**Robotic lawn mower, no boundary wire**

**Who and why**
- Home owners with up to 1,000 m² of lawn who won't bury a wire. Trees and house walls shade much of the sky.
- We are a consumer garden brand. A contract maker builds it, and our name and warranty are on it.

**Volume and cost**
- 40,000 a year.
- Factory cost below 420 euros, for a shelf price of 1,299 euros.

**Mowing**
- 1,000 m² on one charge.
- 2.8 hours of mowing per charge at a mean draw of 58 W.
- Cutting height from 25 to 60 mm, set from the phone.
- Slopes of 40 per cent.

**Size and handling**
- No larger than 700 x 500 x 330 mm, no heavier than 18 kg.
- One person carries it by the tail: 160 N.
- The owner changes the blades with hand tools.

**Environment**
- Lives outdoors: sun, rain, wet clippings. Hosed clean, IP66.

**Safety**
- EN 50636-2-107.
- Blades stand still within 2 s of a press on the stop control or of the mower being lifted.
- Must survive 150 N head-on at the nose, 180 N from the front on whatever shields the blades, and 150 N on the stop control.

**Our existing dock**
- Two sprung contacts, 5 N each, 127 mm above the lawn and 35 mm each side of the middle. They supply 5 A.
- A sprung guide tongue, 8 mm wide. It dips under the mower's nose, then rises to 93 mm above the lawn, 60 to 85 mm behind the nose.

**Open**
- Layout, sensing, materials, processes and suppliers.

# The design

**1. What slope, lawn and charge ask for**
- At the 18 kg limit, a 40 per cent slope (21.8 degrees) pulls with 18 x 9.81 x 0.371 = 66 N. On two wheels of 110 mm radius that is 3.6 N m each.
- 58 W for 2.8 h is 162 Wh. Eighteen lithium-ion cells of 2.55 Ah would hold 165 Wh, and ageing would soon eat those 2 per cent. Cells of 3.5 Ah have the same size and make a 21.6 V, 10.5 Ah pack: 18 x 3.6 x 3.5 = 227 Wh, and 181 Wh after a fifth is lost.
- A 220 mm cut with a tenth of overlap needs 1,000 / (10,080 s x 0.198 m) = 0.50 m/s. Wheels at 60 rpm give 0.69 m/s, which leaves time for turning.

**2. Finding the way under trees**
Satellite positioning alone fails beside walls and under trees. A camera alone fails at dusk. I combine a solid-state LiDAR, a camera and a satellite receiver in one head. The LiDAR looks out 245 mm above the lawn, and the antenna lies under a plastic cap. The head takes the right half of the top, so the stop bar, keys and display get the left.

**3. Two wheels drive, two follow**
Four driven wheels would grip better, but they add two motors, gearboxes and drivers, and the cost aim rules that out. Two rear wheels drive and steer, and two casters carry the nose.
- The same motor without gears would need 3.6 / 0.056 = 64 A, and 64² x 1.3 ohm = 5.3 kW would go into heat. Rewinding the same copper doesn't change that. A 51:1 planetary gear motor inside the chassis gives 5 N m rated and 10 N m peak.
- Each caster hangs on one bent 8 mm stainless rod, open on one side so that grass falls out. With a quarter of 18 kg on it, bending is at most 44 N x 47 mm / 50 mm³ = 41 MPa, at the upper outer bend.
- The rods drop 10 mm when the nose is lifted. Magnets on their tops report this, so sensing a lifted nose needs no floating shell.

**4. A disc that gives way**
A rigid bar puts its whole inertia into a stone or a foot. Six 35 x 18 x 0.6 mm stainless blades on a disc swing back instead. At 2,800 rpm each 2.4 g blade pulls on its pivot with about 20 N. Two smaller discs would need a second motor, driver and seal, so there is one, driven directly by a 100 W motor.

**5. Raising the disc out of a sealed box**
With a fixed motor, the spinning shaft would have to slide through its seal. I move the motor as well, in a cup on two 8 mm rods, and a rubber bellows closes the gap round the cup. The bellows never sees rotation.
- Travel is 50 mm, so the blades run from 20 to 70 mm.
- A Tr8 x 2 screw behind an 18:32 gear pair lifts it: 0.18 x 1.78 x 2π x 0.3 / 0.002 = about 300 N at 30 per cent efficiency. The rating is 200 N, and the screw should hold its height unpowered.

**6. A dry tub under a wet shell**
Sealing the outer shell would mean sealing round the stop bar, the head and the charging port. The shell sheds water and sun, but needn't be tight. A tub and lid inside it hold battery, main board and motors.
- The lid's silicone cord is 3 mm high in a 2.4 mm groove, a squeeze of 20 per cent.
- Foam gaskets, 2 mm thick, close to 1.4 mm at hatch, cutter base, heat sink, key box and computer. Hard stops set that gap.
- Tub, key box and computer breathe through membrane vents.

**7. Where knocks and hands go**
- *Nose.* The bumper slides back 3 mm on two springs, and magnets report it. Two buffers then pass a head-on knock to the dock guide behind. The tub's posts may share it, since the frame's slots end within 0.1 mm of the same travel.
- *Blade guard.* Guard and cup move together. The shelves that carry its front fingers lie 9.7 mm above the blades.
- *Tail.* 160 N at the grip acts about 200 mm behind the shell's last posts. Two posts at the nose, 278 mm ahead of those, take the reaction: 160 x 203 / 278 = 117 N.
- *Stop bar.* It travels 4 mm, and then its skirt lands on the floor of its well, so 150 N goes into the panel and not into the sensors.

**8. Meeting the dock**
The contacts sit in a recess above the bumper. Under the chassis, a channel that narrows upward centres the dock's tongue as it rises.

**9. Making 40,000 a year**
- *Injection moulding* for nearly all the large pieces. Machining or thermoforming would save on tools but cost more per piece. Walls are mostly 3.5 mm, with about 1 degree of draft, and 3 degrees where mould halves shut on each other.
- *Materials by duty:* ASA for most covers in the sun; PC-ABS for tub, lid and hatch; PA6-GF30 for the loaded pieces of wheels, cutter and lift; PP for bumper and caster cheeks; TPU tyres moulded onto their wheels.
- *Bearing seats* are bored after moulding, since a moulded bore won't hold a press fit.
- *Die-cast A380* for the two heat sinks, with fins and most holes cast in.
- *Stamping* for blades and contacts, *die cutting* for foam, *sintering* for the wheel hubs.
- *Bought:* motors, lead screw, guide rods, bearings, shaft seals, LiDAR, camera, antenna, display, pack, plugs and vents.

**10. Leads that must move**
The blade motor's lead has a loop for the 50 mm of lift. The lid's two leads have loops that let it hang over the tub while it is plugged in. Rib forks hold the long runs along the tub's sides. Head and key box plug into sealed sockets in the lid.

**Assembly**
1. Build the motor cup, tower and base as one cutter unit and screw it into the tub from below.
2. Fit the wheel drives, heat sink, main board and sensor boards.
3. Lay the seal, plug in the lid and screw it down. Plug in and fit the head.
4. Fit the dock guide, casters, charging port and bumper.
5. Dress the shell with panel, key box and grip. Plug it in and screw it on.
6. Fit the edge guard, rear cover and wheels, then deck guard, hub and disc.
7. Insert the battery and close the hatch.

**Service**
- For new blades, three screws release the guard plate and one screw each blade. All go into brass inserts.
- Six screws open the battery hatch.

**Check against the brief**
- Size: met, 624 x 445 x 295 mm against 700 x 500 x 330. Mass: met, 16.05 kg against 18. The cures below may add 0.25 kg in all, since 160 N at the grip carries 16.3 kg. Brakes, sensors and any larger pack must still be weighed against that. None is in the model yet: it has no wheel brakes, and lift sensing only at the casters.
- Cutting height: range met, 20 to 70 mm against 25 to 60. Setting it from the phone, through the Wi-Fi module in the head: to be tested.
- Slope: torque met. At 16 kg the slope takes 3.2 N m a wheel and rolling on grass about 0.8 more, against 5 rated. Grip to be tested: with two thirds of the weight on the drive wheels, slope and rolling together take a friction of about 0.75. Wet grass may not give that; if the tyres slip, they need deeper teeth, or the drive wheels more of the weight.
- Standing on a slope: unsafe. Stopped motors are shorted, not locked. On the steepest slope the mower creeps at about 0.05 m/s. It could roll off a terrace onto someone, so each wheel motor needs a spring-applied brake before release. Still to be worked out are a brake that holds 3.2 / 51 = 0.06 N m at the motor, its two wires, for which the motor's eight-pole plug has no room, and whether both brakes fit between the motors, whose ends are 56 mm apart, with the leads that leave there.
- 2.8 hours and 1,000 m²: to be tested. The blade motor alone gives 59 W at its rated torque, so the target can hold only for frequent, light trimming. What blades, wheels and head draw together in such grass must still be worked out; if that and the wheel brakes together pass a mean of 64 W, the pack must grow. Wheel brakes will draw power while they are held open. After the pack has lost a fifth, 181 Wh over 2.8 h still leave 6 W above the 58 for them.
- Blade stop in 2 s: estimated at 1.6 s after a press on the stop bar, and 0.2 s more after both casters drop. To be tested. Missed when the tail or one side is lifted first: at least one caster stays loaded until the whole nose leaves the ground, and nothing else senses lifting. Before release, sensors must also stop the blades when the tail or either side is lifted. Tilt alone can't tell a lift from a steep slope, nor one hanging caster from a hollow in the lawn. How each drive wheel can report that it hangs is still to be worked out.
- Carrying, nose and stop loads: to be tested.
- 180 N on the blade guard: to be tested. About 2.5 mm should remain between shelf and blades.
- IP66 and outdoor life: to be tested.
- EN 50636-2-107: missed until the blades also stop when the tail or a side is lifted. The rest of it is to be tested.
- Dock: positions met. The contacts lie 127 mm up and 35 mm each side of the middle, and the channel's roof, at 97 mm, clears the tongue's 93. Docking and charging at 5 A to be tested.
- Blade change with hand tools: met, with a cross-head screwdriver for the guard plate and a 3 mm hex key for the blades.
- Cost: not costed, so the 420 euros aren't shown. Pieces, tools and assembly must be quoted at 40,000 a year. Two driven wheels, one disc, lift sensing in the casters and moulded structure serve the cost aim.

**Trade-offs I accept**
- The bumper's 3 mm is a feeler, not a cushion. LiDAR and camera must slow the mower first.
- The cut ends 88 mm inside the right flank and 136 mm inside the left, so edges need trimming.
- At the lowest setting the blade guard runs 7 mm above the lawn, so rough ground needs a higher cut.

design.py (build123d, millimetres) builds the pieces and their assembly, and ends with product, the parts list, where each made piece names the folder of its shop programs. Its other words: bodies: what moves as one, the first standing still; joins: how the copies of a body hold; joints: a tree, each at 0 in the pose drawn; stops: copies that meet at the end of a range; couples: gears, screws, belts and cables; rolls: how it runs on the floor; springs: their two ends; cables: drawn only; order: each copy with the way it comes from, and how far; show: about six seconds of the product at work; along: threaded on before the wire is fixed; yearly: how many are made in a year; spec: the ratings, loads, sizes and flows of such a product; drives: what moves each axis; tools: tool points with their payload; unit: two parts of one bought reducer or screw. Part 1 of 4:

FILE: design.py
"""Robotic lawn mower with LiDAR head: x runs back from the bumper's nose, +y is its right, z is up from the lawn."""
import math
from functools import cache

from build123d import *


def box(x0, x1, y0, y1, r=0):
    return [(x0, y0, r), (x1, y0, r), (x1, y1, r), (x0, y1, r)]


def pad(x, y, length, width, r=0):
    return box(x - length / 2, x + length / 2, y - width / 2, y + width / 2, r)


# ---- Mouldings and screws
WALL, THIN, RIB = 3.5, 2.5, 1.8
DRAFT, SHUT_OFF = 1, 3  # the lean of walls, and of edges along which the mould's halves shut on each other
COVE, SMALL_COVE = 1, 0.7  # the radii of inside corners where a larger one would leave a lump, or meet a neighbour
GATE_FLAT = 0.6  # a flat on a rim keeps the gate's vestige off the tyre
BOSS_D, PILOT_D, CLEAR_D, BOSS_H = 8.6, 3.3, 4.6, 13.5  # for 4.2 thread-forming screws
SMALL_BOSS_D, SMALL_PILOT_D, SMALL_CLEAR_D = 6.2, 2.3, 3.3  # for 2.9 thread-forming screws
BOARD_T, GROMMET_SEAT = 1.6, 3
MAGNET_D, MAGNET_H, CPU_H, PAD_T = 6, 3, 2.2, 1
SEAT_TIGHT, SEAT_LEAD, BUSH_SEAT = 0.05, 0.6, 9.97  # bearing seats are bored and bush seats reamed after moulding
GASKET_T, GASKET_GAP, GASKET_W = 2, 1.4, 4
POWER_LEAD, SIGNAL_LEAD, RAIN_LEAD, ANTENNA_LEAD, PORT_LEADS = 6.5, 3.5, 2, 1.2, [(-2, 1.4, 2), (2, 1.4, 2), (0, -2, 3)]
POWER_HOLE, SIGNAL_HOLE, SMALL_HOLE = 20, 16, 12  # each passes the plug of its lead, which comes with its grommet on it
VENT_HOLE, VENT_SEAT = 12, 18  # tub, key box and computer each breathe through a membrane vent, which grips a full wall

# ---- Axes
AXLE_X, WHEEL_R, WHEEL_Y = 485, 110, 195.5
SWIVEL_X, SWIVEL_Y, TRAIL, CASTER_R = 104, 105, 23, 39
DISC_X, DISC_Y, BLADE_Z, LIFT = 324, 24, 70, 50

# ---- Shell: half outlines from nose to tail, each on a plane (height at x = 0, rise per mm)
WAIST = [(15, 0), (16, 45), (20.5, 88), (31, 124), (53, 158), (85, 183), (127, 198), (190, 205.5), (270, 207), (345, 202), (415, 189), (475, 171), (530, 146), (570, 113), (587, 60), (590, 0)]
CREASE_IN = [10.5, 10.5, 10, 9, 7.5, 6, 5, 4, 4, 4, 4, 4, 4, 4, 4, 4]
SHOULDER = [(77, 0), (78, 36), (82, 68), (91, 97), (108, 124), (133, 144), (165, 157), (215, 165), (275, 167), (345, 163), (412, 153), (468, 139), (515, 121), (548, 94), (561, 50), (563, 0)]
DECK = [(101, 0), (102, 33), (105, 63), (113, 91), (127, 116), (149, 136), (177, 148), (220, 155), (275, 157), (343, 153), (409, 143), (464, 129), (509, 111), (538, 87), (549, 47), (551, 0)]
WAIST_PLANE, CREASE_PLANE, SHOULDER_PLANE = (146, 0.187), (172.5, 0.187), (206.5, 0.147)
DECK_Z, DECK_TILT = 214.6, 7.8
DECK_PLANE = (DECK_Z, math.tan(math.radians(DECK_TILT)))
FLANK_LEAN, SKIRT_Z, BROW_Z, SKIRT_X = 3, 68, 110.5, 161
ARCH = [(357, 68), (361, 103), (368, 143), (384, 178), (410, 205), (442, 219.5), (480, 229.5), (540, 243.5), (610, 259.5)]
PORT_W, PORT_TOP, PORT_Z = 148, 143, 127
NOTCH = [(153, 182), (275, 182), (306, 232), (120, 232)]
RETURNS, RETURNS_TOP = [(100, 189.5), (330, 191.5), (330, 260), (100, 260)], 222  # the walls beside the column end at this outline, which leans
SHELL_POSTS = [(229, -178, 212), (329, -172, 233), (354, -172, 235), (329, 172, 233), (354, 172, 235)]
NOSE_POST = (76, 152)  # takes the shell's reaction when the mower is lifted by its tail
HANDLE_POSTS = [(548, -95, 268), (548, 95, 268), (566, -35, 269), (566, 35, 269)]
BAFFLE = (366, 118, 222)  # keeps what the wheel throws from the head
GRIP_X, GRIP_PLANE = 527, (119.5, 0.232)
STRIP_END, STRIP_TOP, STRIP_Z, STRIP_BOW = 313, 107, 88, [(150, -218), (250, -222.4), (320, -220.6)]
STRIP_SCREWS = [(178, -207.1), (235, -209.7), (294, -209.5)]

# ---- Top panel, in the deck's own plane
PANEL = [(105, 0), (106, 32), (109, 62), (117, 90), (131, 114), (153, 134), (182, 146), (224, 153), (278, 155), (343, 151), (404, 141), (449, 128), (478, 111), (494, 84), (499, 45), (500, 0)]
PANEL_IN = [15] * 11 + [13, 11, 9.5, 9, 9]
PANEL_H, PANEL_LIP = 8.5, 1.4
PANEL_SCREWS = [(125, -66), (208, -133), (340, -125), (340, -20), (358, 122), (455, -92), (470, 0), (455, 92)]
CONTROL_Y = -73.5
STOP_U, STOP_L, STOP_W, STOP_PROUD, STOP_TRAVEL = 269, 41, 71, 8, 4
STOP_FLOOR, STOP_MAGNET_Y = 2.5, 9  # the floor of the well in which the bar stands
STOP_PIN_U, STOP_PIN_Y, STOP_PIN_HOLE = 11.5, 26.5, 6.8  # a pin at each corner: pushed at an edge, the bar hinges on the far washers
KEY_U, KEY_L, KEY_W, KEY_PITCH = 178, 12, 14, 17.6
DISPLAY_U, DISPLAY_L, DISPLAY_W = 216, 46, 66
LAMP_U, LAMP_Y, LAMP_W = 148, -56, 40
RAIN_U, RAIN_D = 449, 22
# the key board lies in a sealed box, whose tongue reaches under the stop bar's well
KEY_BOX = [(141, -34, 3), (141, -95, 6), (166, -120.5, 6), (245.6, -120.5, 3), (245.6, -90.5, 4), (279, -90.5, 4), (279, -56.5, 4), (245.6, -56.5, 4), (245.6, -34, 3)]
KEY_DISH = [(212, -38, 4), (212, -108, 4), (241.6, -108, 4), (241.6, -86.5, 5), (275, -86.5, 4), (275, -60.5, 4), (241.6, -60.5, 5), (241.6, -38, 4)]
KEY_BOARD_Z, KEY_WALL, KEY_WALL_Z, KEY_DISH_Z = -3.6, 2, -6, -26
KEY_BOARD_SCREWS = [(161, -100), (161, -40), (200, -115), (238, -115), (274, CONTROL_Y)]
KEY_TRAY_SCREWS = [(135.3, -45, 0), (135.3, -88, 0), (178, -126.2, 90), (238, -126.2, 90), (165, -28.3, 270), (232, -28.3, 270), (284.7, CONTROL_Y, 180)]  # and the way to the wall
KEY_LEAD_AT, RAIN_LEAD_AT, KEY_VENT = (258, CONTROL_Y), (232, -49), (230, CONTROL_Y)
DECK_OPENING = [(128.5, -10, 6), (128.5, -93, 6), (171, -132, 4), (183, -132, 4), (188, -125.5, 4), (226, -125.5, 4), (231, -132, 4), (245, -132, 4), (293, -112, 6), (293, -10, 6)]

# ---- Sensor head
HEAD_X, HEAD_Y, HEAD_R, HEAD_CORNER = 214, 94, 117.5, 20
HEAD_Z, HEAD_TOP, HEAD_EAVE, HEAD_CROWN, CROWN_R = 222.5, 277, 284.5, 295, 65
FACE = [(96, 224), (99.5, 229), (104, 261), (96, 270.5)]
LIDAR_Y, LIDAR_Z, LIDAR_W, LIDAR_H, LIDAR_SEAM = 34, 244.5, 72, 29, 48.5
CAMERA_Y, CAMERA_Z, CAMERA_W, CAMERA_H = 104, 248.5, 29, 14
CAMERA_FIELD = pad(CAMERA_Y, 246, 58, 26, 5)
VENT_Z, VENT_PITCH, VENT_STEPS = 270.5, 3.15, [*range(0, 5), *range(6, 11), *range(12, 15), *range(16, 19), *range(20, 23)]
TRAY_Z, TRAY_EDGE, COLUMN_Z, COLUMN_EDGE = 208, 156, 64, 178
HEAD_POSTS, HEAD_POST_Z, HEAD_EAR = [(186, -6), (282, 24), (309, 128), (134, 142)], 268, (229, 178)
HEAD_FEET, HEAD_LEDGE = [(146, -31), (204, -31)], (138, 212, -38)
HEAD_CABLE, PANEL_CABLE, VENT_AT = (158, 128), (278, -118), (440, 70)
LIDAR_FEET, CAMERA_FEET, OPTICS_Z = [(150, -8), (125, 76), (150, 76)], [(137, 87), (137, 121)], 228
CPU_BOARD, CPU_Z, CPU_SCREWS = (176, 292, 42, 146), 226, [(196, 48), (286, 48), (196, 140), (286, 140)]
CPU_AT, COOLER_TOP, ANTENNA_AT, ANTENNA_Z, ANTENNA_GLAND = (241, 94), 258, (228, 94), 260, (266, 139)
CPU_WALL, COOLER_Z, CPU_GLANDS = box(173, 295, 39, 149, 5), 238.6, [(186.5, 120), (186.5, 94), (186.5, 68)]
COOLER_VENT = (266, 49)
HOOD, HOOD_TOP = box(176, 197, 56, 132, 5), 252.6  # room over the plugs for their wires to gather
ANTENNA_PLUGS = {"satellite": (247, 140), "cellular": (276, 116), "wi-fi": (256.5, 122)}
GUARD_R, GUARD_TOP, GUARD_Z, GUARD_ANGLE = 128, 117, 61, 29
GUARD_SCREWS = [(174, 192), (214, 197), (254, 192)]

# ---- Rear cover: side profiles (x, z) from the front edge down, at distances from the middle
COVER = {0: [(484, 212), (530, 211), (563, 209), (592, 202), (612, 180), (621, 148), (624.5, 112), (624.5, 60)],
         70: [(484, 215), (530, 213.5), (563, 211), (591.5, 202.5), (611, 179), (620, 148), (623.5, 112), (623.5, 60)],
         112: [(484, 221), (530, 218.5), (563, 214.5), (591, 203), (609.5, 177.5), (618.5, 147), (622, 112), (622, 60)],
         143: [(484, 229), (530, 225.5), (563, 219), (590, 203), (608, 176), (617, 146), (620, 112), (619, 60)],
         219: [(484, 229), (522, 223), (552, 210), (575, 191), (592, 167), (601.5, 139), (604.5, 108), (601, 60)]}
COVER_W, COVER_Z, COVER_FRONT, COVER_LIP = 219, 67, 485, 529
FACET_Z, FACET_LEAN, SLOT_PITCH, SLOT_ANGLE = 121, 0.19, 9.5, 57
COVER_FOOT, COVER_EAR = (586, 124), (574, 157)

# ---- Bumper
BUMPER = [(0, 0), (1, 40), (4.5, 82), (12, 121), (30, 157), (60, 188), (100, 208), (140, 217), (175, 220.5)]
BUMPER_END, BUMPER_TRAVEL, BUMPER_FLANGE = 156, 3, 24
BUMPER_BOTTOM, BUMPER_TOP = (68.4, -0.011), (108, 0.011)
BUMPER_CATCHES = [(18.5, 44), (24, 92), (36, 130)]
BUMPER_POSTS = [(39, 80), (104, 170)]
BUMPER_MAGNET, BUMPER_MAGNET_TOP, SPRING_Y, SPRING_Z, FRAME_Z, FRAME_TOP = (63, 70), 112, 26, 92, 74, 77
BUMPER_SWING, BUFFER_Y, BUFFER_END = 0.7, 8.5, 46.5

# ---- Drive wheel, about its own axis, outward along z
TYRE_W, TYRE_ROOT, RIM_R, TEETH = 45, 98.5, 95, 36
WEB_Z, COVER_R, CAP_D = 15, 94.5, 52
STAR = [(46.5, -3), (76, -1.5), (77.5, 12)]
STAR_CHAMFER, COVER_SCREW = 7, (72, 42)
HUB_AF, HUB_Z, SHAFT_D, SHAFT_FLAT = 22, (-27, 3), 12, 5

# ---- Tub and lid
RIM_Z, FLANGE_T, FLOOR_Z, FRONT_Z, WELL_Z, WELL_Y = 172, 4, 131, 108, 68, 114
TUB = [(47, 147, 80), (594, 147, 14), (605, 0, 400)]
FLANGE = [(34, 62, 8), (30.5, 74, 8), (33, 93, 8), (59, 134, 30), (69, 158, 7), (93.5, 162, 4), (95, 179, 8), (113, 180, 8), (120, 168, 6), (215, 168, 5), (219, 187, 8), (239, 187, 8), (243, 168, 5), (311, 168, 5), (321, 181, 8), (360, 184, 8), (374, 162, 6), (562, 162, 6), (568, 165, 4), (582, 164, 6), (599.3, 149, 6), (610, 0, 400)]
COLUMN_SHELF = [(128, 160), (134, 177, 4), (173, 177, 10), (204, 186.5, 30), (229, 186.5), (256, 177, 10), (296, 177, 4), (302, 160)]
ARCH_SHELVES = [[(x, side * 160), (x, side * 197, 3), (357, side * 195, 6), (362, side * 160)] for x, side in ((277, -1), (303, 1))]
LID_FLANGE = [(35, 60, 8), (41, 94, 30), (66, 136, 50), (118, 163, 40), (582, 163, 6), (599.3, 149, 6), (610, 0, 400)]
LID_SCREWS = [(40.5, 40), (70, 132), (138, 155), (205, 155), (285, 155), (385, 155), (432, 155), (538, 155)]
LID_TOWER = (574, 45)  # screws from inside the battery bay draw the lid's rear edge onto its seal
LID_SIDE = [(20, 150), (20, 182), (56, 182, 20), (128, TRAY_Z, 40), (518, TRAY_Z, 20), (535, 202, 20), (562, 197, 60), (620, 176), (620, 150)]
HUMP, HUMP_TOP = [(342, 112, 14), (342, 42, 20), (297, -8, 20), (297, -128, 18), (532, -136, 14), (494, -66, 70), (494, 66, 70), (532, 136, 14)], 250
RECESS_TOP = [(228, 200), (408, 200), (408, 103, 14), (438, 77, 14)]
RECESS_FOOT = [(172.5, 200), (449, 200), (449, 106, 14), (485, 80, 14)]
SEAL_AT, SEAL_W, SEAL_H, GROOVE_W, GROOVE_H = 1, 2.4, 3, 3.6, 2.4
GROOVE_RIM = [(-3.2, 2.6), (0.5, 5.8)]  # height over the flange's underside, and width, of the rim that backs the groove
BAY, BAY_TOP, BAY_CABLE = box(512, 584, -91, 91, 6), 124, (530, 74)
PACK_PLUG, THERMISTOR_BESIDE = (530, 50, 80), 5.5  # just inside the hatch
HATCH = [(487.5, 0, 60), (495, 107, 8), (597, 107, 8), (605, 0, 300)]
HATCH_SCREWS, HATCH_Z = [(502, -98), (497, 0), (502, 98), (589, -98), (594, 0), (589, 98)], 61
SINK, SINK_Z, SINK_FINS, SINK_PITCH = (169, 19.5, 64, 140), 120, 11, 11.3
MAIN_BOARD, MAIN_Z, MAIN_SCREWS = box(124, 214, -128, 132), 128.4, [(140, -63), (198, -63), (140, 102), (198, 102)]
MAIN_POSTS = [(140, -120), (198, -120)]
DRIVER_X, DRIVER_Y, BATTERY_PLUG, CHARGE_PLUG = 160, (-30, 19.5, 69), (198, 122), (146, 126)
NOSE_SCREWS = [(58, 48), (118, 45)]
PORT_X, PORT_WALL, PORT_SCREW_Y, CONTACT_SCREW_Y = 29.5, 48.2, 24, 56
HALL_L, HALL_W, HALL_PITCH, DOME_TOP = 32, 14, 24, 146
HALLS = [(62, 70, 119), (SWIVEL_X, SWIVEL_Y, 157)]
AXLE_Y, AXLE_PAD, AXLE_SCREW, AXLE_BORE, TROUGH_R = 156, 80, 31, 58, 34
MOTOR_FACE, MOTOR_SCREW_R, GEARBOX_L, MOTOR_L = -10, 22, 52, 66

# ---- Casters
ROD_D, ROD_BEND, ROD_OUT, ROD_TOP, STEM_TOP, AXLE_END = 8, 12, 41, 85, 146, -18
SEAT_D, SEAT_Z, SEAT_TOP, SEAT_SCREW_R, SEAT_ANGLES, CASTER_DROP = 76, 101, 131, 24.5, (60, 180, 300), 10
CASTER_W, CASTER_RIM, CASTER_GROOVES, CHEEK_SCREW_R, CHEEK_Z = 40, 32.5, 30, 24.5, 17.5
CASTER_COVE = 1.4  # the radius between the core's web and its hub and rim
CLIP_T, CLIP_GROOVE = 0.9, 7  # DIN 6799
STEM_CLIP, AXLE_CLIPS = SEAT_TOP + 1 + CASTER_DROP, (-14.1 - CLIP_T, 14.1)
COLLAR_D, COLLAR_T = 16, 2  # welded to the stem, it carries the nose on the lower bush

# ---- Cutter, about the disc's axis; the lift's arm points along its own x
BLADES, BLADE_L, BLADE_W, BLADE_T, BLADE_R, BLADE_HOLE, BLADE_BEVEL = 6, 35, 18, 0.6, 84, 5.7, 15
DISC_R, DISC_Z, DISC_CROWN, DISC_SCREW_R, PLATE_R, PLATE_Z, PLATE_SCREW_R, PLATE_HOLE = 100, 72, 84, 18, 95, 63, 77, 4.5
DECK_ROOF = [(-68, 114, 12), (18, 114, 30), (96, 77)]
DECK_FOOT, DECK_W, DECK_LOW = [(-104, 132, 12), (24, 132, 30), (96, 98)], 140, 57
DECK_SKID = [(-121, 131, 3), (-121, DECK_W, 3), (25, DECK_W, 30), (86, 110, 0), (82, 100, 0), (22, 129, 25), (-90, 129, 0), (-98, 131, 0)]
SHELF_X, SHELF_Z = -82, 80  # rear edge and underside of the shelves that carry the fingers; they stay over the blades when the guard is knocked
INSERT_AF, INSERT_L, INSERT_MOUTH, INSERT_FLANGE, INSERT_BOSS = 7, 9, 1.6, 10, 13
MOTOR_RING, RING_GROOVE, BELLOWS_LIP, LIP_GAP = (48, 1.5), 1.15, 29.4, 1.6
CUP_Z, CUP_R, ARM_Z, ARM_ANGLE, CUP_SCREW_R = 104, 33, 188, -65, 19
GUIDE_AT, SCREW_A, SLEEVE_H, NUT_Z, LEAD = (50, 26), 56, 35, 199, 2
GEAR_MODULE, PINION_TEETH, GEAR_TEETH, GEAR_Z, GEAR_W = 1, 18, 32, 233, 8
GEAR_FLANGE_R, GEAR_H, GEAR_FLAT = 19, 9.5, 2
TOWER_MOUTH, SLIDE_SEAT = 41, 19.02  # the lead screw's upper 626 bearing is tight in the tower, and its lower one slides into the base
PINION_A = SCREW_A + GEAR_MODULE * (PINION_TEETH + GEAR_TEETH) / 2
LIFT_MOTOR_A = PINION_A + 7
TOWER, TOWER_Z, TOWER_FOOT, TOWER_FEET = [(30, 38.5), (64, 38.5, 14), (111, 16, 18)], 224, 140, [(52, -47), (52, 47), (118.5, 0)]
BASE = [(258, -116, 25), (404, -116, 25), (404, -26, 4), (415, -21, 5), (415, 41, 5), (404, 46, 4), (404, 90, 25), (258, 90, 25)]
BASE_TOP, BASE_BORE, BASE_OPENING = FLOOR_Z - GASKET_GAP, 37.5, box(281, 397, -92, 66, 22)
BASE_SCREWS = [(273, -101), (330, -106), (387, -101), (273, 75), (330, 80), (387, 75), (271, -43), (271, 16), (408.5, -14), (408.5, 34)]


# ======== Shapes that many pieces use
def tan(degrees):
    return math.tan(math.radians(degrees))


def polar(r, degrees, about=(0, 0)):
    return about[0] + r * math.cos(math.radians(degrees)), about[1] + r * math.sin(math.radians(degrees))


def both(places):
    """Each place on the left and on the right."""
    return [(p[0], side * p[1], *p[2:]) for p in places for side in (-1, 1)]


def whole(half):
    """A closed outline from its right half, given from front to rear."""
    return [(p[0], -p[1], *p[2:]) for p in half if p[1]] + half[::-1]


def turns(corners):
    """Each corner's place, the ways into and out of it, and the angle between them."""
    spots = [Vector(c[0], c[1]) for c in corners]
    ways = [(spot - before).normalized() for before, spot in zip(spots[-1:] + spots, spots)]
    return [(spot, a, b, math.atan2(a.cross(b).Z, a.dot(b))) for spot, a, b in zip(spots, ways, ways[1:] + ways[:1])]


def grown(corners, by):
    """Corners (x, y, radius), moved outward."""
    bends = turns(corners)
    hand, moved = math.copysign(1, sum(turn for *_, turn in bends)), []
    for corner, (spot, a, b, turn) in zip(corners, bends):
        spot += Vector(a.Y + b.Y, -a.X - b.X) * (hand * by / (1 + a.dot(b)))
        moved.append((spot.X, spot.Y, max(corner[2] + by * hand * math.copysign(1, turn), 0.3) if corner[2:] and corner[2] else 0))
    return moved


def outline(corners, z=0, grow=0, plane=Plane.XY):
    """A closed wire through corners (x, y, radius), moved outward by grow."""
    bends = []
    for (x, y, r), (_, a, b, turn) in zip(grown(corners, grow), turns(corners)):
        spot, leg = Vector(x, y, z), r * math.tan(abs(turn) / 2)
        bends.append((spot - a * leg, spot + (b - a).normalized() * (r / math.cos(turn / 2) - r), spot + b * leg, r))
    edges = []
    for (start, middle, end, r), after in zip(bends, bends[1:] + bends[:1]):
        edges += [Edge.make_three_point_arc(start, middle, end)] if r else []
        edges += [Edge.make_line(end, after[0])] if (after[0] - end).length > 1e-5 else []
    return Wire(edges).transform_shape(plane.reverse_transform)


def stack(corners, levels, plane=Plane.XY):
    """A solid through one outline at several (height, growth)."""
    return Solid.make_loft([outline(corners, z, grow, plane) for z, grow in levels], ruled=True)


def prism(corners, z0, z1, grow=0, draft=DRAFT, plane=Plane.XY):
    """An outline that holds at z0 and draws in toward z1 by the draft."""
    if not draft:
        return Solid.extrude(Face(outline(corners, z0, grow, plane)), plane.z_dir * (z1 - z0))
    return stack(corners, [(z0, grow), (z1, grow - abs(z1 - z0) * tan(draft))], plane)


def peg(at, z0, z1, d, draft=DRAFT, plane=Plane.XY):
    """A round boss or hole, d across at z0, that draws in toward z1."""
    base = Plane(plane.from_local_coords((at[0], at[1], z0)), plane.x_dir, plane.z_dir * math.copysign(1, z1 - z0))
    height = abs(z1 - z0)
    return Solid.make_cone(d / 2, d / 2 - height * tan(draft), height, base) if draft else Solid.make_cylinder(d / 2, height, base)


def rib(a, b, z0, z1, t=RIB, draft=0.6, plane=Plane.XY):
    """A rib from a to b, t thick at its tip z1 and thicker toward its root z0."""
    n = Vector(a[1] - b[1], b[0] - a[0]).normalized() * (t / 2)
    return prism([(a[0] + n.X, a[1] + n.Y), (a[0] - n.X, a[1] - n.Y), (b[0] - n.X, b[1] - n.Y), (b[0] + n.X, b[1] + n.Y)], z1, z0, draft=-draft, plane=plane)


def turned(profile, angle=360):
    """A body of revolution about z through corners (r, z, radius)."""
    return Solid.revolve(Face(outline(profile, plane=Plane.XZ)), angle, Axis.Z)


def across(profile, y0=-300, y1=300, grow=0):
    """A side profile (x, z, radius) drawn across the mower."""
    return prism(profile, -y0, -y1, grow, 0, Plane.XZ)


def block(x0, x1, y0, y1, z0, z1):
    return Solid.make_box(x1 - x0, y1 - y0, z1 - z0, Plane((x0, y0, z0)))


def inset(half, by):
    """A half outline moved inward, by one distance or by one for each point."""
    line = [(half[1][0], -half[1][1]), *half, (half[-2][0], -half[-2][1]) if not half[-1][1] else half[-1]]
    moved = []
    for a, p, b, d in zip(line, half, line[2:], by if isinstance(by, list) else [by] * len(half)):
        way = (Vector(p) - Vector(a)).normalized() + ((Vector(b) - Vector(p)).normalized() if b != p else Vector())
        moved.append((p[0] + d * way.normalized().Y, p[1] - d * way.normalized().X))
    return moved


def hoop(half, plane, guide=WAIST):
    """A smooth closed outline on a sloping plane; a half that ends off the middle is closed by a straight line."""
    steps = [0]
    for a, b in zip(guide, guide[1:]):
        steps.append(steps[-1] + math.dist(a, b))
    sides, ends = [], []
    for side in (1, -1):
        spots = [Vector(x, side * y, plane[0] + plane[1] * x) for x, y in half]
        last = (spots[-1] - spots[-2]) / (steps[-1] - steps[-2])
        ways = [Vector(0, spots[1].Y / steps[1], 0), last if abs(half[-1][1]) > 1e-6 else Vector(0, last.Y, 0)]
        sides.append(Edge.make_spline(spots, ways, parameters=steps, scale=False))
        ends.append(spots[-1])
    return Wire(sides + ([Edge.make_line(*ends)] if abs(half[-1][1]) > 1e-6 else []))


def skinned(zones):
    """A solid from zones of hoops: each zone is one smooth band, and a crease lies between two zones."""
    bands = [face for zone in zones for face in Shell.make_loft(zone, ruled=len(zone) == 2).faces()]
    return Solid(Shell([Face(zones[0][0]), *bands, Face(zones[-1][-1])])).fix()


def lowered(plane, by):
    return plane[0] - by, plane[1]


def cut(*tools):
    add(list(tools), mode=Mode.SUBTRACT)


def trim(tool):
    add(tool, mode=Mode.INTERSECT)


def corners_of(shape, inside=True):
    """The edges at which a solid's faces meet in a sharp inside corner, or in an outside one."""
    sides = {}
    for face in shape.faces():
        for edge in face.edges():
            sides.setdefault(edge, []).append((face.normal_at(edge @ 0.5), edge % 0.5))
    bends = {edge: (pair[0][0].cross(pair[1][0]).dot(pair[0][1]), pair[0][0].get_angle(pair[1][0])) for edge, pair in sides.items() if len(pair) == 2}
    return ShapeList(edge for edge, (hand, angle) in bends.items() if angle > 35 and (hand < 0) == inside)


def corners_at(shape, z):
    return corners_of(shape).filter_by(Plane.XY).filter_by_position(Axis.Z, z - 0.1, z + 0.1)


def room(form, radius=WALL / 2):
    """A form that hollows a moulding, with its edges rounded."""
    return form.fillet(radius, corners_of(form, inside=False))


def tower(at, z0, z1, depth=0, bore=9.4):
    """The outside of a hollow screw tower whose closed end lies at z1, or the form that lies depth inside it."""
    way = math.copysign(1, z1 - z0)
    return peg(at, z1 - way * depth, z0 - way * 2 * depth, bore + 2 * 2 * (1 - depth / WALL), -0.6)


def pilot(at, z0, z1, d=PILOT_D, plane=Plane.XY):
    """The cored hole for a thread-forming screw."""
    return peg(at, z0, z1, d, 0, plane)


def seat(at, floor, mouth, bore, lead=SEAT_LEAD):
    """A straight bore with a lead-in at its mouth."""
    way = math.copysign(1, mouth - floor)
    return peg(at, floor, mouth, bore, 0).fuse(peg(at, mouth - way * lead, mouth, bore, -math.degrees(math.atan2(0.35, lead))))


def grommet_hole(at, outer, d, way=1):
    """A hole for a grommet or a socket, with a flat seat on the far side of the wall."""
    return [peg(at, outer + way, outer - way * 5, d, 0), peg(at, outer - way * GROMMET_SEAT, outer - way * (WALL + 1), d + 6, 0)]


def deep_pilot(at, mouth, floor, d=PILOT_D, plane=Plane.XY):
    """A pilot hole that is too deep to go without draft."""
    return peg(at, mouth, floor, d + 0.1, 0.6, plane)


def gate_flat(r):
    return block(r - GATE_FLAT, r + 5, -30, 30, 0, 40)


def frame_of(corners, z0, z1, inner, outer):
    return prism(corners, z0, z1, outer, 0).cut(prism(corners, z0 - 1, z1 + 1, inner, 0))


# ======== Shell and top
ON_DECK = Location((0, 0, DECK_Z), (0, -DECK_TILT, 0))
HEAD = [(HEAD_X - HEAD_R, HEAD_Y - HEAD_R, HEAD_CORNER), (HEAD_X + HEAD_R, HEAD_Y - HEAD_R, HEAD_R), (HEAD_X + HEAD_R, HEAD_Y + HEAD_R, HEAD_R), (HEAD_X - HEAD_R, HEAD_Y + HEAD_R, HEAD_R)]


def deck_spot(u, v, w=0):
    return tuple((ON_DECK * Location((u, v, w))).position)


@cache
def shell_form(depth=0):
    """The shell's outer form, or the form that lies depth under it."""
    foot = 60 - depth
    skirt = hoop(inset(WAIST, [depth - (WAIST_PLANE[0] + WAIST_PLANE[1] * x - foot) * tan(FLANK_LEAN) for x, _ in WAIST]), (foot, 0))
    waist = hoop(inset(WAIST, depth), WAIST_PLANE)
    cheek = hoop(inset(WAIST, [depth + 0.27 * c for c in CREASE_IN]), lowered(CREASE_PLANE, 14 + 0.2 * depth))
    under = hoop(inset(WAIST, [0.95 * depth + 0.8 * c for c in CREASE_IN]), lowered(CREASE_PLANE, 3 + 0.3 * depth))
    crease = hoop(inset(WAIST, [0.82 * depth + c + 0.3 for c in CREASE_IN]), lowered(CREASE_PLANE, 0.57 * depth))
    edge = inset(WAIST, [0.6 * depth + c + 3.2 for c in CREASE_IN])
    over = hoop(edge, lowered(CREASE_PLANE, 0.8 * depth - 2.4))
    top = inset(SHOULDER, 0.35 * depth)
    middle = hoop([((a[0] + b[0]) / 2, (a[1] + b[1]) / 2) for a, b in zip(edge, top)], ((CREASE_PLANE[0] + SHOULDER_PLANE[0]) / 2 + 3.2 - 0.9 * depth - 0.6, (CREASE_PLANE[1] + SHOULDER_PLANE[1]) / 2 - 0.001))
    shoulder = hoop(top, lowered(SHOULDER_PLANE, 0.97 * depth))
    deck = hoop(inset(DECK, 0.1 * depth), lowered(DECK_PLANE, depth / math.cos(math.radians(DECK_TILT))))
    return skinned([[skirt, waist], [waist, cheek, under], [under, crease, over], [over, middle, shoulder], [shoulder, deck]])


def under_shell(rise=0):
    """All that lies below the shell's rim: the bumper's room and the wheel arches."""
    arch = Edge.make_spline([(x - rise * (z < 210), -300, z + rise) for x, z in ARCH])
    start, end = arch @ 0, arch @ 1
    corners = [end, (700, -300, end.Z), (700, -300, -50), (-80, -300, -50), (-80, -300, BROW_Z + rise), (SKIRT_X - 1 + rise, -300, BROW_Z + rise), (SKIRT_X - 1 + rise + (BROW_Z - SKIRT_Z) * tan(SHUT_OFF), -300, start.Z), start]
    return Solid.extrude(Face(Wire([arch, *(Edge.make_line(a, b) for a, b in zip(corners, corners[1:]))])), (0, 600, 0))


def port_window(grow=0):
    return prism([(-PORT_W / 2 - 1, 90), (PORT_W / 2 + 1, 90), (PORT_W / 2, PORT_TOP, 10), (-PORT_W / 2, PORT_TOP, 10)], -90, 45, grow, 0, Plane.YZ)


def head_well(grow=0):
    return prism(HEAD, 40, 310, 0.8 + grow, -0.55)


def column_notch(grow=0):
    return prism(NOTCH, 40, 310, grow, -0.6)


def shell_returns(depth, grow=0):
    """The notch, with the walls that return into it."""
    return column_notch(depth) & stack(RETURNS, [(z, grow + (z - RETURNS_TOP) * tan(SHUT_OFF)) for z in (45, 300)])


def make_shell():
    with BuildPart() as shell:
        add(shell_form().cut(column_notch()))
        cut(shell_form(WALL).cut(shell_returns(WALL)))
        posts = SHELL_POSTS + HANDLE_POSTS + both([(*NOSE_POST, RIM_Z)])
        add([peg(p, p[2], 295, BOSS_D, -DRAFT) & shell_form(WALL / 2) for p in posts])
        add(rib((BAFFLE[0], BAFFLE[1]), (BAFFLE[0], 210), 280, BAFFLE[2]) & shell_form(WALL / 2))
        cut(*(pilot(p, p[2] - 1, 295) & shell_form(WALL) for p in posts))
        cut(under_shell(), head_well(), port_window())
        # openings in the deck for the key box, the rain sensor and the panel's screws
        cut(prism(DECK_OPENING, 215, 280, draft=0), peg(deck_spot(RAIN_U, 0), 260, 290, 16, 0))
        cut(*(peg(deck_spot(u, v, -WALL / 2), 215, 290, 3.8, 0) for u, v in PANEL_SCREWS))
        # flat seats and holes for the side strip's screws
        cut(*(block(x - 4, x + 4, y, -190, 60, STRIP_Z + 5) for x, y in STRIP_SCREWS), *strip_holes())
    return shell.part


def strip_holes():
    return [peg((x, STRIP_Z), -y - 0.5, 260, SMALL_CLEAR_D, 0, Plane.XZ) for x, y in STRIP_SCREWS]


def grip_slab(rise):
    return across([(GRIP_X + rise * 1.1, 300), (GRIP_X + 3 + rise * 1.1, GRIP_PLANE[0] + GRIP_PLANE[1] * (GRIP_X + 3) + rise * 1.03, 14 - rise), (620, GRIP_PLANE[0] + GRIP_PLANE[1] * 620 + rise * 1.03), (620, 300)])


def make_handle_grip():
    with BuildPart() as grip:
        add(grip_slab(0).cut(grip_slab(THIN)))
        trim(shell_form(WALL + 0.4))
        cut(block(500, 620, -200, 200, 268, 310))
        add([tower(p, 235, p[2]) & grip_slab(1) for p in HANDLE_POSTS])
        fillet(corners_of(grip.part), COVE)
        cut(*(tower(p, 235, p[2], WALL) for p in HANDLE_POSTS), *(peg(p, 255, 280, CLEAR_D, 0) for p in HANDLE_POSTS))
    return grip.part


def cover_profile(y, depth):
    spots = [Vector(x, y, z) for x, z in COVER[min(abs(y), COVER_W)]]
    ways = [b - a for a, b in zip(spots[:1] + spots, spots[1:] + spots[-1:])]
    return [p + Vector(w.Z, 0, -w.X).normalized() * depth for p, w in zip(spots, ways)]


@cache
def cover_form(depth=0):
    """The rear cover's outer form, or the form that lies depth inside it."""
    def section(y):
        spots = cover_profile(y, depth)
        corners = [spots[-1], Vector(spots[-1].X, y, 20 - depth), Vector(440 - depth, y, 20 - depth), Vector(440 - depth, y, spots[0].Z + 1), spots[0]]
        return Wire([Edge.make_spline(spots, parameters=list(range(len(spots)))), *(Edge.make_line(a, b) for a, b in zip(corners, corners[1:]))])
    inner = [y for y in COVER if y < COVER_W]
    middle = [section(y) for y in sorted({side * y for y in inner for side in (-1, 1)})]
    form = skinned([[section(-COVER_W - 1 - depth), middle[0]], middle, [middle[-1], section(COVER_W + 1 + depth)]])
    back = max(x for x, _ in COVER[0]) - depth - 0.4
    bow = Edge.make_three_point_arc((back - 11.5, -240, FACET_Z), (back, 0, FACET_Z), (back - 11.5, 240, FACET_Z))
    facet = Face(Wire([bow, *Wire.make_polygon([bow @ 1, (700, 240, FACET_Z), (700, -240, FACET_Z), bow @ 0], close=False).edges()]))
    lean = Vector(-FACET_LEAN, 0, -1)
    return form.cut(Solid.extrude(facet.translate(lean * -25), lean * 135))


def cover_outline(grow=0):
    return prism([(-COVER_W, COVER_Z, 18), (COVER_W, COVER_Z, 18), (COVER_W, 260), (-COVER_W, 260)], COVER_FRONT - 60, 700, grow, 0, Plane.YZ)


def cover_bay(grow=0):
    """The rear cover stands back between its wings, round the lid."""
    return prism([(400, -152), (COVER_LIP, -144, 14), (COVER_LIP, 144, 14), (400, 152)], 190, 260, grow, 0)


def cover_slots():
    """Three fields of slanting slots, seen from behind."""
    low, high = COVER_Z + 4, FACET_Z - 9
    side = [(72, low), (162, low), (137, high - 5), (126, high), (72, high)]
    fields = [prism(f, 590, 640, draft=0, plane=Plane.YZ) for f in (box(-57, 57, low, high), side, [(-y, z) for y, z in side])]
    run = 50 / tan(SLOT_ANGLE)
    bars = [prism([(y, low - 3), (y + 4.2, low - 3), (y + 4.2 + run, low + 47), (y + run, low + 47)], 585, 645, draft=0, plane=Plane.YZ) for y in (k * SLOT_PITCH - 18.1 for k in range(-19, 19))]
    slots = [s for field in fields for bar in bars for s in (field.intersect(bar) or Compound([])).solids()]
    return [s for s in slots if s.volume > 50 * 22]


def make_rear_cover():
    with BuildPart() as cover:
        add(cover_form().cut(cover_form(WALL)))
        trim(cover_outline())
        cut(block(400, COVER_FRONT, -300, 300, 0, 300), cover_bay())
        # feet under the tub and ears over its flange
        inside = []
        for x, y in both([COVER_FOOT]):
            foot = prism([(x - 7, y - 7, 6.5), (625, y - 15), (625, y + 15), (x - 7, y + 7, 6.5)], COVER_Z, COVER_Z + 5, draft=0)
            inside += [foot & across([(x - 10, 60), (x - 10, COVER_Z + WALL - 0.14), (x + 44, COVER_Z + WALL + 0.42), (x + 44, 60)])]
        for x, y in both([COVER_EAR]):
            inside += [peg((x, y), RIM_Z + WALL, RIM_Z + WALL + BOSS_H, BOSS_D, 0), rib((y, RIM_Z + WALL + 1), (y, RIM_Z + WALL + BOSS_H - 1), 625, x + 3, 2.2, plane=Plane.YZ)]
        inside += [rib((y, 126), (y, 160), 630, 611, plane=Plane.YZ) for y in (-65, 0, 65)]
        add([s & cover_form(WALL / 2) for s in inside])
        cut(*(peg(p, 60, 75, CLEAR_D, 0) for p in both([COVER_FOOT])), *(peg(p, RIM_Z, RIM_Z + 20, PILOT_D, 0) for p in both([COVER_EAR])))
        cut(*cover_slots())
    return cover.part


@cache
def panel_form(depth=0):
    guide = dict(guide=PANEL)
    foot, lip = (hoop(inset(PANEL, 1.2 * depth + 0.02 * z), (z, 0), **guide) for z in (-0.5 - depth, PANEL_LIP - 0.7 * depth))
    top = hoop(inset(PANEL, [d + 0.3 * depth for d in PANEL_IN]), (PANEL_H - depth, 0), **guide)
    return skinned([[foot, lip], [lip, top]])


def panel_notch(grow=0):
    return ON_DECK.inverse() * prism(HEAD, 200, 300, 0.9 + grow, 0)


STOP = pad(STOP_U, CONTROL_Y, STOP_L, STOP_W, 7)
STOP_PINS = [(STOP_U + u, CONTROL_Y + v) for u, v in both([(-STOP_PIN_U, STOP_PIN_Y), (STOP_PIN_U, STOP_PIN_Y)])]
STOP_MAGNETS = [(STOP_U, CONTROL_Y + side * STOP_MAGNET_Y) for side in (-1, 1)]
KEY_MAT, KEY_BEAD = pad(KEY_U, CONTROL_Y, 21, 74, 2.5), 0.8
PANEL_UNDER, KEY_BOARD_TOP, KEY_TRAY_TOP, STOP_UNDER = PANEL_H - THIN, KEY_BOARD_Z + BOARD_T, KEY_WALL_Z - GASKET_GAP, STOP_FLOOR - 2


def make_top_panel():
    root, tongue_screw, hollow = PANEL_UNDER + 0.5, KEY_BOARD_SCREWS[-1], panel_form(THIN)
    with BuildPart() as panel:
        add(panel_form())
        cut(hollow.fillet(THIN / 2, hollow.edges().group_by(Axis.Z)[-1]), block(0, 600, -200, 200, -20, 0), panel_notch())
        add([peg(p, root, 0, SMALL_BOSS_D) for p in PANEL_SCREWS] + [peg(p, root, KEY_BOARD_TOP, SMALL_BOSS_D) for p in KEY_BOARD_SCREWS[:-1]])
        # the stop bar's well from below, the key box's wall, and the bosses for its tray
        add([prism(STOP, root, STOP_UNDER, 2.4), prism(KEY_BOX, KEY_WALL_Z, root, KEY_WALL, -0.6).cut(prism(KEY_BOX, KEY_WALL_Z, root, 0, 0.6))])
        fillet(corners_of(panel.part), SMALL_COVE)
        add([peg(p, KEY_TRAY_TOP, root, SMALL_BOSS_D - 0.2, -0.6) for p in KEY_TRAY_SCREWS] + [rib(p[:2], polar(4.5, p[2], p), root, KEY_WALL_Z, 4.4) for p in KEY_TRAY_SCREWS])
        # a fence locates the keypad, so that its keys clear their holes
        add(prism(KEY_MAT, root, PANEL_UNDER - 2, 1.2).cut(prism(KEY_MAT, root, PANEL_UNDER - 2, -0.1, -DRAFT)))
        # sunk seat for the display; a pip under it steadies the key board
        display = pad(DISPLAY_U, CONTROL_Y, DISPLAY_L, DISPLAY_W, 3)
        add([prism(display, root, PANEL_H - 5.5, 2), peg((RAIN_LEAD_AT[0] - 7, RAIN_LEAD_AT[1]), PANEL_H - 5, KEY_BOARD_TOP, 2.6)])
        cut(prism(display, PANEL_H - 3.7, PANEL_H + 1, 0.2, -DRAFT), prism(pad(DISPLAY_U, CONTROL_Y, 8, 24, 1), 0, PANEL_H, draft=0))
        # bezel and well for the stop bar; its pin holes and drains lie outside the key box
        add(prism(STOP, root, PANEL_H + 1.2, 3, 8))
        cut(room(prism(STOP, STOP_FLOOR, PANEL_H + 2, 0.3, -DRAFT), SMALL_COVE))
        add(peg(tongue_screw, KEY_BOARD_TOP, STOP_UNDER + 1, SMALL_BOSS_D, 0).fuse(peg(tongue_screw, STOP_UNDER + 1, PANEL_H, SMALL_BOSS_D)))
        cut(*(peg(p, 0, 3, STOP_PIN_HOLE, 0) for p in STOP_PINS), *(prism(pad(STOP_U - STOP_L / 2 + 2, v, 3, 5, 1.2), 0, 3, draft=0) for _, v in STOP_PINS[:2]))
        cut(*(pilot(p, KEY_BOARD_Z, root + 0.7, SMALL_PILOT_D) for p in PANEL_SCREWS + KEY_BOARD_SCREWS[:-1]), pilot(tongue_screw, KEY_BOARD_Z, root + 0.2, SMALL_PILOT_D))
        cut(*(deep_pilot(p, KEY_TRAY_TOP, STOP_UNDER if p[0] > STOP_U else PANEL_UNDER, SMALL_PILOT_D) for p in KEY_TRAY_SCREWS))
        cut(*(prism(pad(KEY_U, CONTROL_Y + k * KEY_PITCH, KEY_L, KEY_W, 3), 0, 12, 0.3, 0) for k in (-1.5, -0.5, 0.5, 1.5)))
        cut(prism(pad(LAMP_U, LAMP_Y, 7, LAMP_W, 3), 0, 12, 0.15, 0), peg((RAIN_U, 0), 0, 12, 12.4, 0))
    return panel.part


def key_dish(depth=0):
    return prism(KEY_DISH, KEY_TRAY_TOP - 1 + depth, KEY_DISH_Z + depth, GROMMET_SEAT - depth)


def make_key_tray():
    """Closes the key box from below; its dish gives the plugs' wires room, and two posts back the board under the keys"""
    under = KEY_TRAY_TOP - GROMMET_SEAT
    with BuildPart() as tray:
        add([prism(KEY_BOX, KEY_TRAY_TOP, under, KEY_WALL + 1), key_dish()])
        fillet(corners_of(tray.part), COVE)
        add([prism(box(-3.4, 4, -3.4, 3.4, 2), KEY_TRAY_TOP, under).rotate(Axis.Z, angle).translate((u, v, 0)) for u, v, angle in KEY_TRAY_SCREWS])
        add([peg((KEY_U, CONTROL_Y + side * KEY_PITCH), KEY_TRAY_TOP - 1, KEY_BOARD_Z, 3) for side in (-1, 1)])
        cut(room(key_dish(GROMMET_SEAT), COVE), *(peg(p, -12, -5, SMALL_CLEAR_D, 0) for p in KEY_TRAY_SCREWS))
        add(peg(KEY_VENT, KEY_DISH_Z + 1, KEY_DISH_Z + GROMMET_SEAT - WALL, VENT_SEAT))
        cut(peg(KEY_LEAD_AT, -30, -20, SIGNAL_HOLE, 0), peg(RAIN_LEAD_AT, -30, -20, SMALL_HOLE, 0), peg(KEY_VENT, -30, -20, VENT_HOLE, 0))
    return tray.part


# ======== Bumper, side strip and edge guard
def bumper_hoop(by, plane):
    return hoop(inset(BUMPER, by), plane, BUMPER)


@cache
def bumper_form(depth=0):
    """The bumper's outer form, or the form that lies depth under it."""
    bottom, top = lowered(BUMPER_BOTTOM, -depth), lowered(BUMPER_TOP, depth)
    hoops = [bumper_hoop(depth + 2.5, bottom), bumper_hoop(depth, (86, 0)), bumper_hoop(depth + 0.3, lowered(BUMPER_TOP, 6.2 + 0.6 * depth)), bumper_hoop(8.5 + 0.3 * depth, top)]
    return skinned([hoops[k:k + 2] for k in range(3)])


@cache
def bumper_band(by, z0, z1):
    """All that lies further than by inside the bumper's outline, between two heights."""
    return Solid.extrude(Face(bumper_hoop(by, (z0, 0))), (0, 0, z1 - z0))


def bumper_ends(grow=0):
    """The band is cut square on the left, and on a slant before the edge guard."""
    return prism([(BUMPER_END, -260), (260, -260), (260, 260), (100, 260), (145, 198), (119, 166), (BUMPER_END, 0)], 40, 130, grow, 0)


def bumper_room():
    """What the two flanges leave open."""
    return [bumper_band(BUMPER_FLANGE, 50, 88), bumper_band(18, 86, 125)]


def catch_windows():
    return [prism(pad(*p, 4, 8), 0, 75, draft=0) for p in both(BUMPER_CATCHES)]


def make_bumper():
    with BuildPart() as bumper:
        add(bumper_form())
        cut(bumper_ends())
        cut(bumper_form(WALL))
        cut(*bumper_room())
        cut(*catch_windows())
    return bumper.part

def spring_cups(x0, x1):
    return [peg((y, SPRING_Z), x0, x1, 13.4, DRAFT, Plane.YZ) for y in (-SPRING_Y, SPRING_Y)]


def spring_pockets(x0, x1):
    return [peg((y, SPRING_Z), x0, x1, 9.6, -DRAFT, Plane.YZ) for y in (-SPRING_Y, SPRING_Y)]


def make_bumper_frame():
    top = FRAME_TOP
    wall = lambda low, high: skinned([[bumper_hoop(low, (FRAME_Z + 1, 0)), bumper_hoop(high, (103, 0))]])
    with BuildPart() as frame:
        add(bumper_band(WALL + 2.4, FRAME_Z, top).cut(bumper_band(27, 60, 90)))
        add(wall(19.8, 20.2).cut(wall(22.8, 22.4)))
        cut(bumper_ends(4))
        # ribs bear on the bumper's upper flange
        add([rib((x - 7, y), (x + 3.2, y), top - 1, BUMPER_TOP[0] - WALL + BUMPER_TOP[1] * (x - 8) - 0.1) for x, y in both(BUMPER_CATCHES)])
        fillet(corners_of(frame.part).filter_by_position(Axis.Z, top - 1, 100), SMALL_COVE)
        # ears with slots for the tub's posts, and posts for the magnets
        (x, y), (u, v) = BUMPER_POSTS
        ears = [[(24, 60), (68.1, 64.8, 5), (68.1, 72.6, 5), (x + 8, y + 10, 7), (26, y + 13)], [(u - 24, v + 9), (u - 12, v - 9, 7), (u + 9, v - 9, 7), (u + 14, v + 22)]]
        add([prism([(c[0], side * c[1], *c[2:]) for c in ear], FRAME_Z, top, draft=0) for ear in ears for side in (-1, 1)])
        add([peg(p, BUMPER_MAGNET_TOP, top - 1, 8.6, -DRAFT) for p in both([BUMPER_MAGNET])])
        # barbs snap into the bumper's lower flange, and ribs bear on it
        for x, y in both(BUMPER_CATCHES):
            low = BUMPER_BOTTOM[0] + WALL + BUMPER_BOTTOM[1] * (x - 7)
            add(across([(x - 1.8, top - 1), (x - 1.8, low + 0.2), (x + 0.8, low - 0.7), (x + 1.9, low - 0.7), (x + 1.9, top - 1)], y - 3.9, y + 3.9))
            add(rib((x - 5.5, y - 2), (x - 5.5, y + 2), top - 1, low + 0.05))
        # the front slots guide it; the rear ones are wide, so that a push on either flank swings it about a front post
        for (x, y), ahead, wide in zip(BUMPER_POSTS, (0, 1.2), (0, 0.9)):
            cut(*(prism(box(x - BUMPER_TRAVEL - 3.5, x + 3.5 + ahead, side * y - 3.5 - wide, side * y + 3.5 + wide, 3.49), 70, 80, draft=0) for side in (-1, 1)))
        for p in both([BUMPER_MAGNET]):
            cut(peg(p, BUMPER_MAGNET_TOP - MAGNET_H, BUMPER_MAGNET_TOP, MAGNET_D + 0.1, 0), peg(p, 70, BUMPER_MAGNET_TOP - MAGNET_H - 2, 6.2))
        # two buffers pass a head-on knock to the dock guide at the end of the travel
        add(spring_cups(22, 27) + [rib((y, 81), (y, 98), 22, BUFFER_END, 2, plane=Plane.YZ) for y in (-BUFFER_Y, BUFFER_Y)])
        cut(*spring_pockets(23.5, 28))
    return frame.part


def strip_form(depth=0):
    side = [(SKIRT_X, SKIRT_Z, 1.5), (STRIP_END, SKIRT_Z, 2), (STRIP_END, STRIP_TOP, 17), (SKIRT_X, STRIP_TOP, 1.5)]
    bevel = [(SKIRT_X + 0.5, SKIRT_Z + 0.8, 1.5), (STRIP_END - 6, SKIRT_Z + 0.8, 2), (STRIP_END - 6, STRIP_TOP - 7, 12), (SKIRT_X + 0.5, STRIP_TOP - 7, 1.5)]
    side, bevel = ([(x, z, max(r, 1.5 + depth)) for x, z, r in corners] for corners in (side, bevel))
    rings = [outline(side, 200, 0.2 - depth, Plane.XZ), outline(side, 216.5 - 0.4 * depth, -depth, Plane.XZ), outline(bevel, 224 - 0.4 * depth, -depth, Plane.XZ)]
    bow = Edge.make_three_point_arc(*((x, y + depth, 50) for x, y in STRIP_BOW))
    plan = Wire([bow, *Wire.make_polygon([bow @ 1, (320, -190, 50), (150, -190, 50), bow @ 0], close=False).edges()])
    return Solid.make_loft(rings, ruled=True) & Solid.extrude(Face(plan), (0, 0, 80))


def make_side_strip():
    with BuildPart() as strip:
        add(strip_form().cut(strip_form(2.2)))
        fillet(corners_of(strip.part).filter_by_position(Axis.Y, -STRIP_END, -216), 1.1)
        add([peg((x, STRIP_Z), 0.5 - y, 225, SMALL_BOSS_D, -DRAFT, Plane.XZ) & strip_form(1) for x, y in STRIP_SCREWS])
        cut(shell_form())
        cut(*(deep_pilot((x, STRIP_Z), -y, 10.2 - y, SMALL_PILOT_D, Plane.XZ) for x, y in STRIP_SCREWS))
    return strip.part


def guard_form(depth=0):
    """The edge guard's outer form about the head's axis, or the form that lies depth inside it."""
    half = GUARD_R * math.sin(math.radians(GUARD_ANGLE)) - depth
    side = [(80, GUARD_Z - 0.4 + depth), (GUARD_R - 4 - depth * 0.4, GUARD_Z + depth), (GUARD_R - depth, GUARD_Z + 5 + depth * 0.4), (GUARD_R - depth, 99 - depth * 0.2), (GUARD_R - 5 - depth * 0.8, GUARD_TOP - 1 - depth), (80, GUARD_TOP + 1 - depth)]
    return turned(side, 120).rotate(Axis.Z, 30) & prism([(-half + 1, 140), (-half - 0.5, 40), (half + 0.5, 40), (half - 1, 140)], 40, 130, draft=0)


def make_edge_guard():
    with BuildPart() as guard:
        add(guard_form().cut(guard_form(WALL + 0.3)))
        cut(peg((0, 0), COLUMN_Z, 130, 2 * HEAD_R - 1, 0), peg((0, 0), 50, 130, 182, 0), block(-80, 80, 0, 86, 50, 130))
        cut(*(turned([(GUARD_R - 1.2, z - 0.8), (GUARD_R + 1, z - 1.6), (GUARD_R + 1, z + 1.6), (GUARD_R - 1.2, z + 0.8)]) for z in range(71, 97, 6)))
        cut(*(peg((x - HEAD_X, y - HEAD_Y), 50, 70, SMALL_CLEAR_D, 0) for x, y in GUARD_SCREWS))
    return guard.part


# ======== Sensor head
def head_scoop(depth=0):
    return across([(60, FACE[0][1] - 6), (FACE[0][0] - 3 + depth, FACE[0][1] - 6), *((x + depth * 1.2, z) for x, z in FACE), (FACE[-1][0] - 6 + depth * 1.2, FACE[-1][1] + 7), (60, FACE[-1][1] + 7)])


def head_room(depth=THIN):
    waist = FACE[2][1]
    return stack(HEAD, [(HEAD_Z - 5, -depth - 0.2), (waist, -depth - 0.7), (HEAD_TOP + 10, -depth - 0.3)]).cut(head_scoop(depth))


def head_brow(drop=0):
    """Over the LiDAR's corner the housing stands 3.5 higher than elsewhere."""
    plan = lambda x, y, z: outline(box(60, x, -60, y), z)
    return Solid.make_loft([plan(186, 70, HEAD_TOP - drop), plan(173, 55, HEAD_TOP + 3.5)], ruled=True)


def head_windows():
    """What opens to the front."""
    opening = lambda y, z, w, h, r: prism(pad(y, z, w, h, r), 112, 60, 0, -0.5, Plane.YZ)
    slots = [opening(LIDAR_Y + 5 * (k - 7.5), 265.5, 2, 5, 0.8) for k in range(16)]
    return [opening(LIDAR_Y, LIDAR_Z, LIDAR_W + 0.4, LIDAR_H + 0.4, 4), opening(CAMERA_Y, CAMERA_Z, CAMERA_W + 0.4, CAMERA_H + 0.4, 2), opening(CAMERA_Y, 266.5, 12, 2.4, 1), *slots]


def head_vents(side):
    """The vents that open to the left (side "left") or to the rear."""
    spots = [polar(HEAD_R, 2 + VENT_PITCH * k - 90, (HEAD_X, HEAD_Y)) for k in VENT_STEPS]
    if side == "left":
        return [prism(pad(x, VENT_Z, 2.6, 7.5, 1), -y - 6, 60, 0, -0.5, Plane.XZ) for x, y in spots[:13]]
    return [prism(pad(y, VENT_Z, 2.6, 7.5, 1), x - 6, 370, 0, -0.5, Plane.YZ) for x, y in spots[13:]]


def make_head_housing():
    with BuildPart() as housing:
        add(prism(HEAD, HEAD_TOP + 3.5, HEAD_Z, 0, 0.55))
        cut(block(50, 400, -80, 260, HEAD_TOP, 300).cut(head_brow()))
        cut(head_scoop(), head_room())
        cut(prism(CAMERA_FIELD, 112, 60, 0, -3, Plane.YZ).cut(head_room(0.5)))
        cut(*head_windows(), *head_vents("left"), *head_vents("rear"))
    return housing.part


def cap_form(depth=0):
    crown = [(HEAD_X + a * CROWN_R, HEAD_Y + b * CROWN_R, r) for a, b, r in ((-1, -1, 30), (1, -1, CROWN_R), (1, 1, CROWN_R), (-1, 1, CROWN_R))]
    return Solid.make_loft([outline(HEAD, HEAD_TOP - depth, -depth), outline(HEAD, HEAD_EAVE - 0.9 * depth, -0.3 - depth), outline(crown, HEAD_CROWN - depth, -0.1 * depth)], ruled=True)


def make_head_cap():
    with BuildPart() as cap:
        add(cap_form().cut(cap_form(THIN)))
        cut(head_brow(0.01))
        add([peg(p, HEAD_POST_Z, HEAD_CROWN, BOSS_D, -DRAFT).cut(block(50, 400, -80, 260, HEAD_EAVE, 300).cut(cap_form(1))) for p in HEAD_POSTS])
        # four tongues centre it in the housing
        for angle in (-40, 10, 70, 130):
            add(rib(polar(HEAD_R - 3.3, angle, (HEAD_X, HEAD_Y)), polar(HEAD_R - 12, angle, (HEAD_X, HEAD_Y)), HEAD_EAVE - 1, HEAD_TOP - 2.5, 1.5))
        cut(*(deep_pilot(p, HEAD_POST_Z, HEAD_EAVE) for p in HEAD_POSTS))
    return cap.part


def pedestal_form(depth=0):
    return prism(HEAD, HEAD_Z + depth, COLUMN_Z + depth, -0.7 - depth, 0.55)


def under_pedestal(rise=0):
    """The pedestal is a shallow tray but for the column at its right."""
    edge = [(COLUMN_EDGE + (RIM_Z - z) * tan(SHUT_OFF) + rise / 50, z) for z in (0, 186)]
    return prism([(-80, 0), *edge, (TRAY_EDGE + rise, TRAY_Z + rise), (-80, TRAY_Z + rise)], 50, 400, draft=0, plane=Plane.YZ)


def ledge_room(grow=0):
    return prism(box(*HEAD_LEDGE[:2], -100, 0), TRAY_Z, HEAD_Z + 5, grow, -SHUT_OFF)


def make_pedestal():
    floor = TRAY_Z + WALL
    with BuildPart() as pedestal:
        add(pedestal_form().cut(under_pedestal()))
        cut(pedestal_form(WALL).cut(block(0, 400, -80, TRAY_EDGE, 0, floor)))
        # towers for the cap; rain comes in by the vents and leaves down the column, so a wall round the computer seals against the cooler
        add([tower(p, TRAY_Z + 1, HEAD_POST_Z) for p in HEAD_POSTS])
        add(prism(CPU_WALL, COOLER_Z - GASKET_GAP, floor - 1, 1, -0.6).cut(prism(CPU_WALL, COOLER_Z - GASKET_GAP, floor - 1, -1, 0.6)))
        fillet(corners_at(pedestal.part, floor) + corners_at(pedestal.part, COLUMN_Z + WALL), COVE)
        cut(peg((HEAD_X, HEAD_Y), 50, 80, 195, 0))
        add(prism([(HEAD_EAR[0] - 16, TRAY_EDGE - 2), (HEAD_EAR[0] + 16, TRAY_EDGE - 2), (HEAD_EAR[0] + 6, HEAD_EAR[1] + 6, 5), (HEAD_EAR[0] - 6, HEAD_EAR[1] + 6, 5)], TRAY_Z, floor, draft=0))
        # a ledge by which it is screwed to the lid from above
        (x0, x1, edge), side = HEAD_LEDGE, HEAD_Y - HEAD_R
        add(prism([(edge, TRAY_Z), (side + 3.5, TRAY_Z), (side + 3.5, HEAD_Z), (side + 0.5, HEAD_Z), (side + 0.3, floor, COVE), (edge, floor)], x0 - 2, x1 + 2, draft=0, plane=Plane.YZ) & ledge_room())
        # bosses for the ear's screw, the optics and the computing board
        add(peg(HEAD_EAR, TRAY_Z + BOSS_H, floor - 1, BOSS_D, -DRAFT))
        add([peg(p, OPTICS_Z, floor - 1, SMALL_BOSS_D, -DRAFT) for p in LIDAR_FEET + CAMERA_FEET] + [peg(p, CPU_Z, floor - 1, SMALL_BOSS_D, -DRAFT) for p in CPU_SCREWS])
        add([peg(p, COLUMN_Z + 9, COLUMN_Z + 1, SMALL_BOSS_D, -DRAFT) for p in GUARD_SCREWS])
        add([rib(polar(HEAD_R - 3.6, a, (HEAD_X, HEAD_Y)), polar(HEAD_R - 12, a, (HEAD_X, HEAD_Y)), floor - 1, HEAD_Z + 3) for a in (-85, -35, 8, 160)])
        cut(*(tower(p, TRAY_Z, HEAD_POST_Z, WALL) for p in HEAD_POSTS), *(peg(p, 250, 280, CLEAR_D, 0) for p in HEAD_POSTS))
        cut(deep_pilot(HEAD_EAR, TRAY_Z, TRAY_Z + BOSS_H - 2), peg(HEAD_CABLE, 200, 215, SIGNAL_HOLE + 7, 0), *(peg(p, 200, 215, CLEAR_D, 0) for p in HEAD_FEET))
        cut(*(deep_pilot(p, OPTICS_Z, floor - 0.8, SMALL_PILOT_D) for p in LIDAR_FEET + CAMERA_FEET + CPU_SCREWS), *(pilot(p, 60, 80, SMALL_PILOT_D) for p in GUARD_SCREWS))
    return pedestal.part


COOLER_FACE = COOLER_Z + GROMMET_SEAT
ANTENNA_SCREWS = [(ANTENNA_AT[0], ANTENNA_AT[1] + side * 38) for side in (-1, 1)]
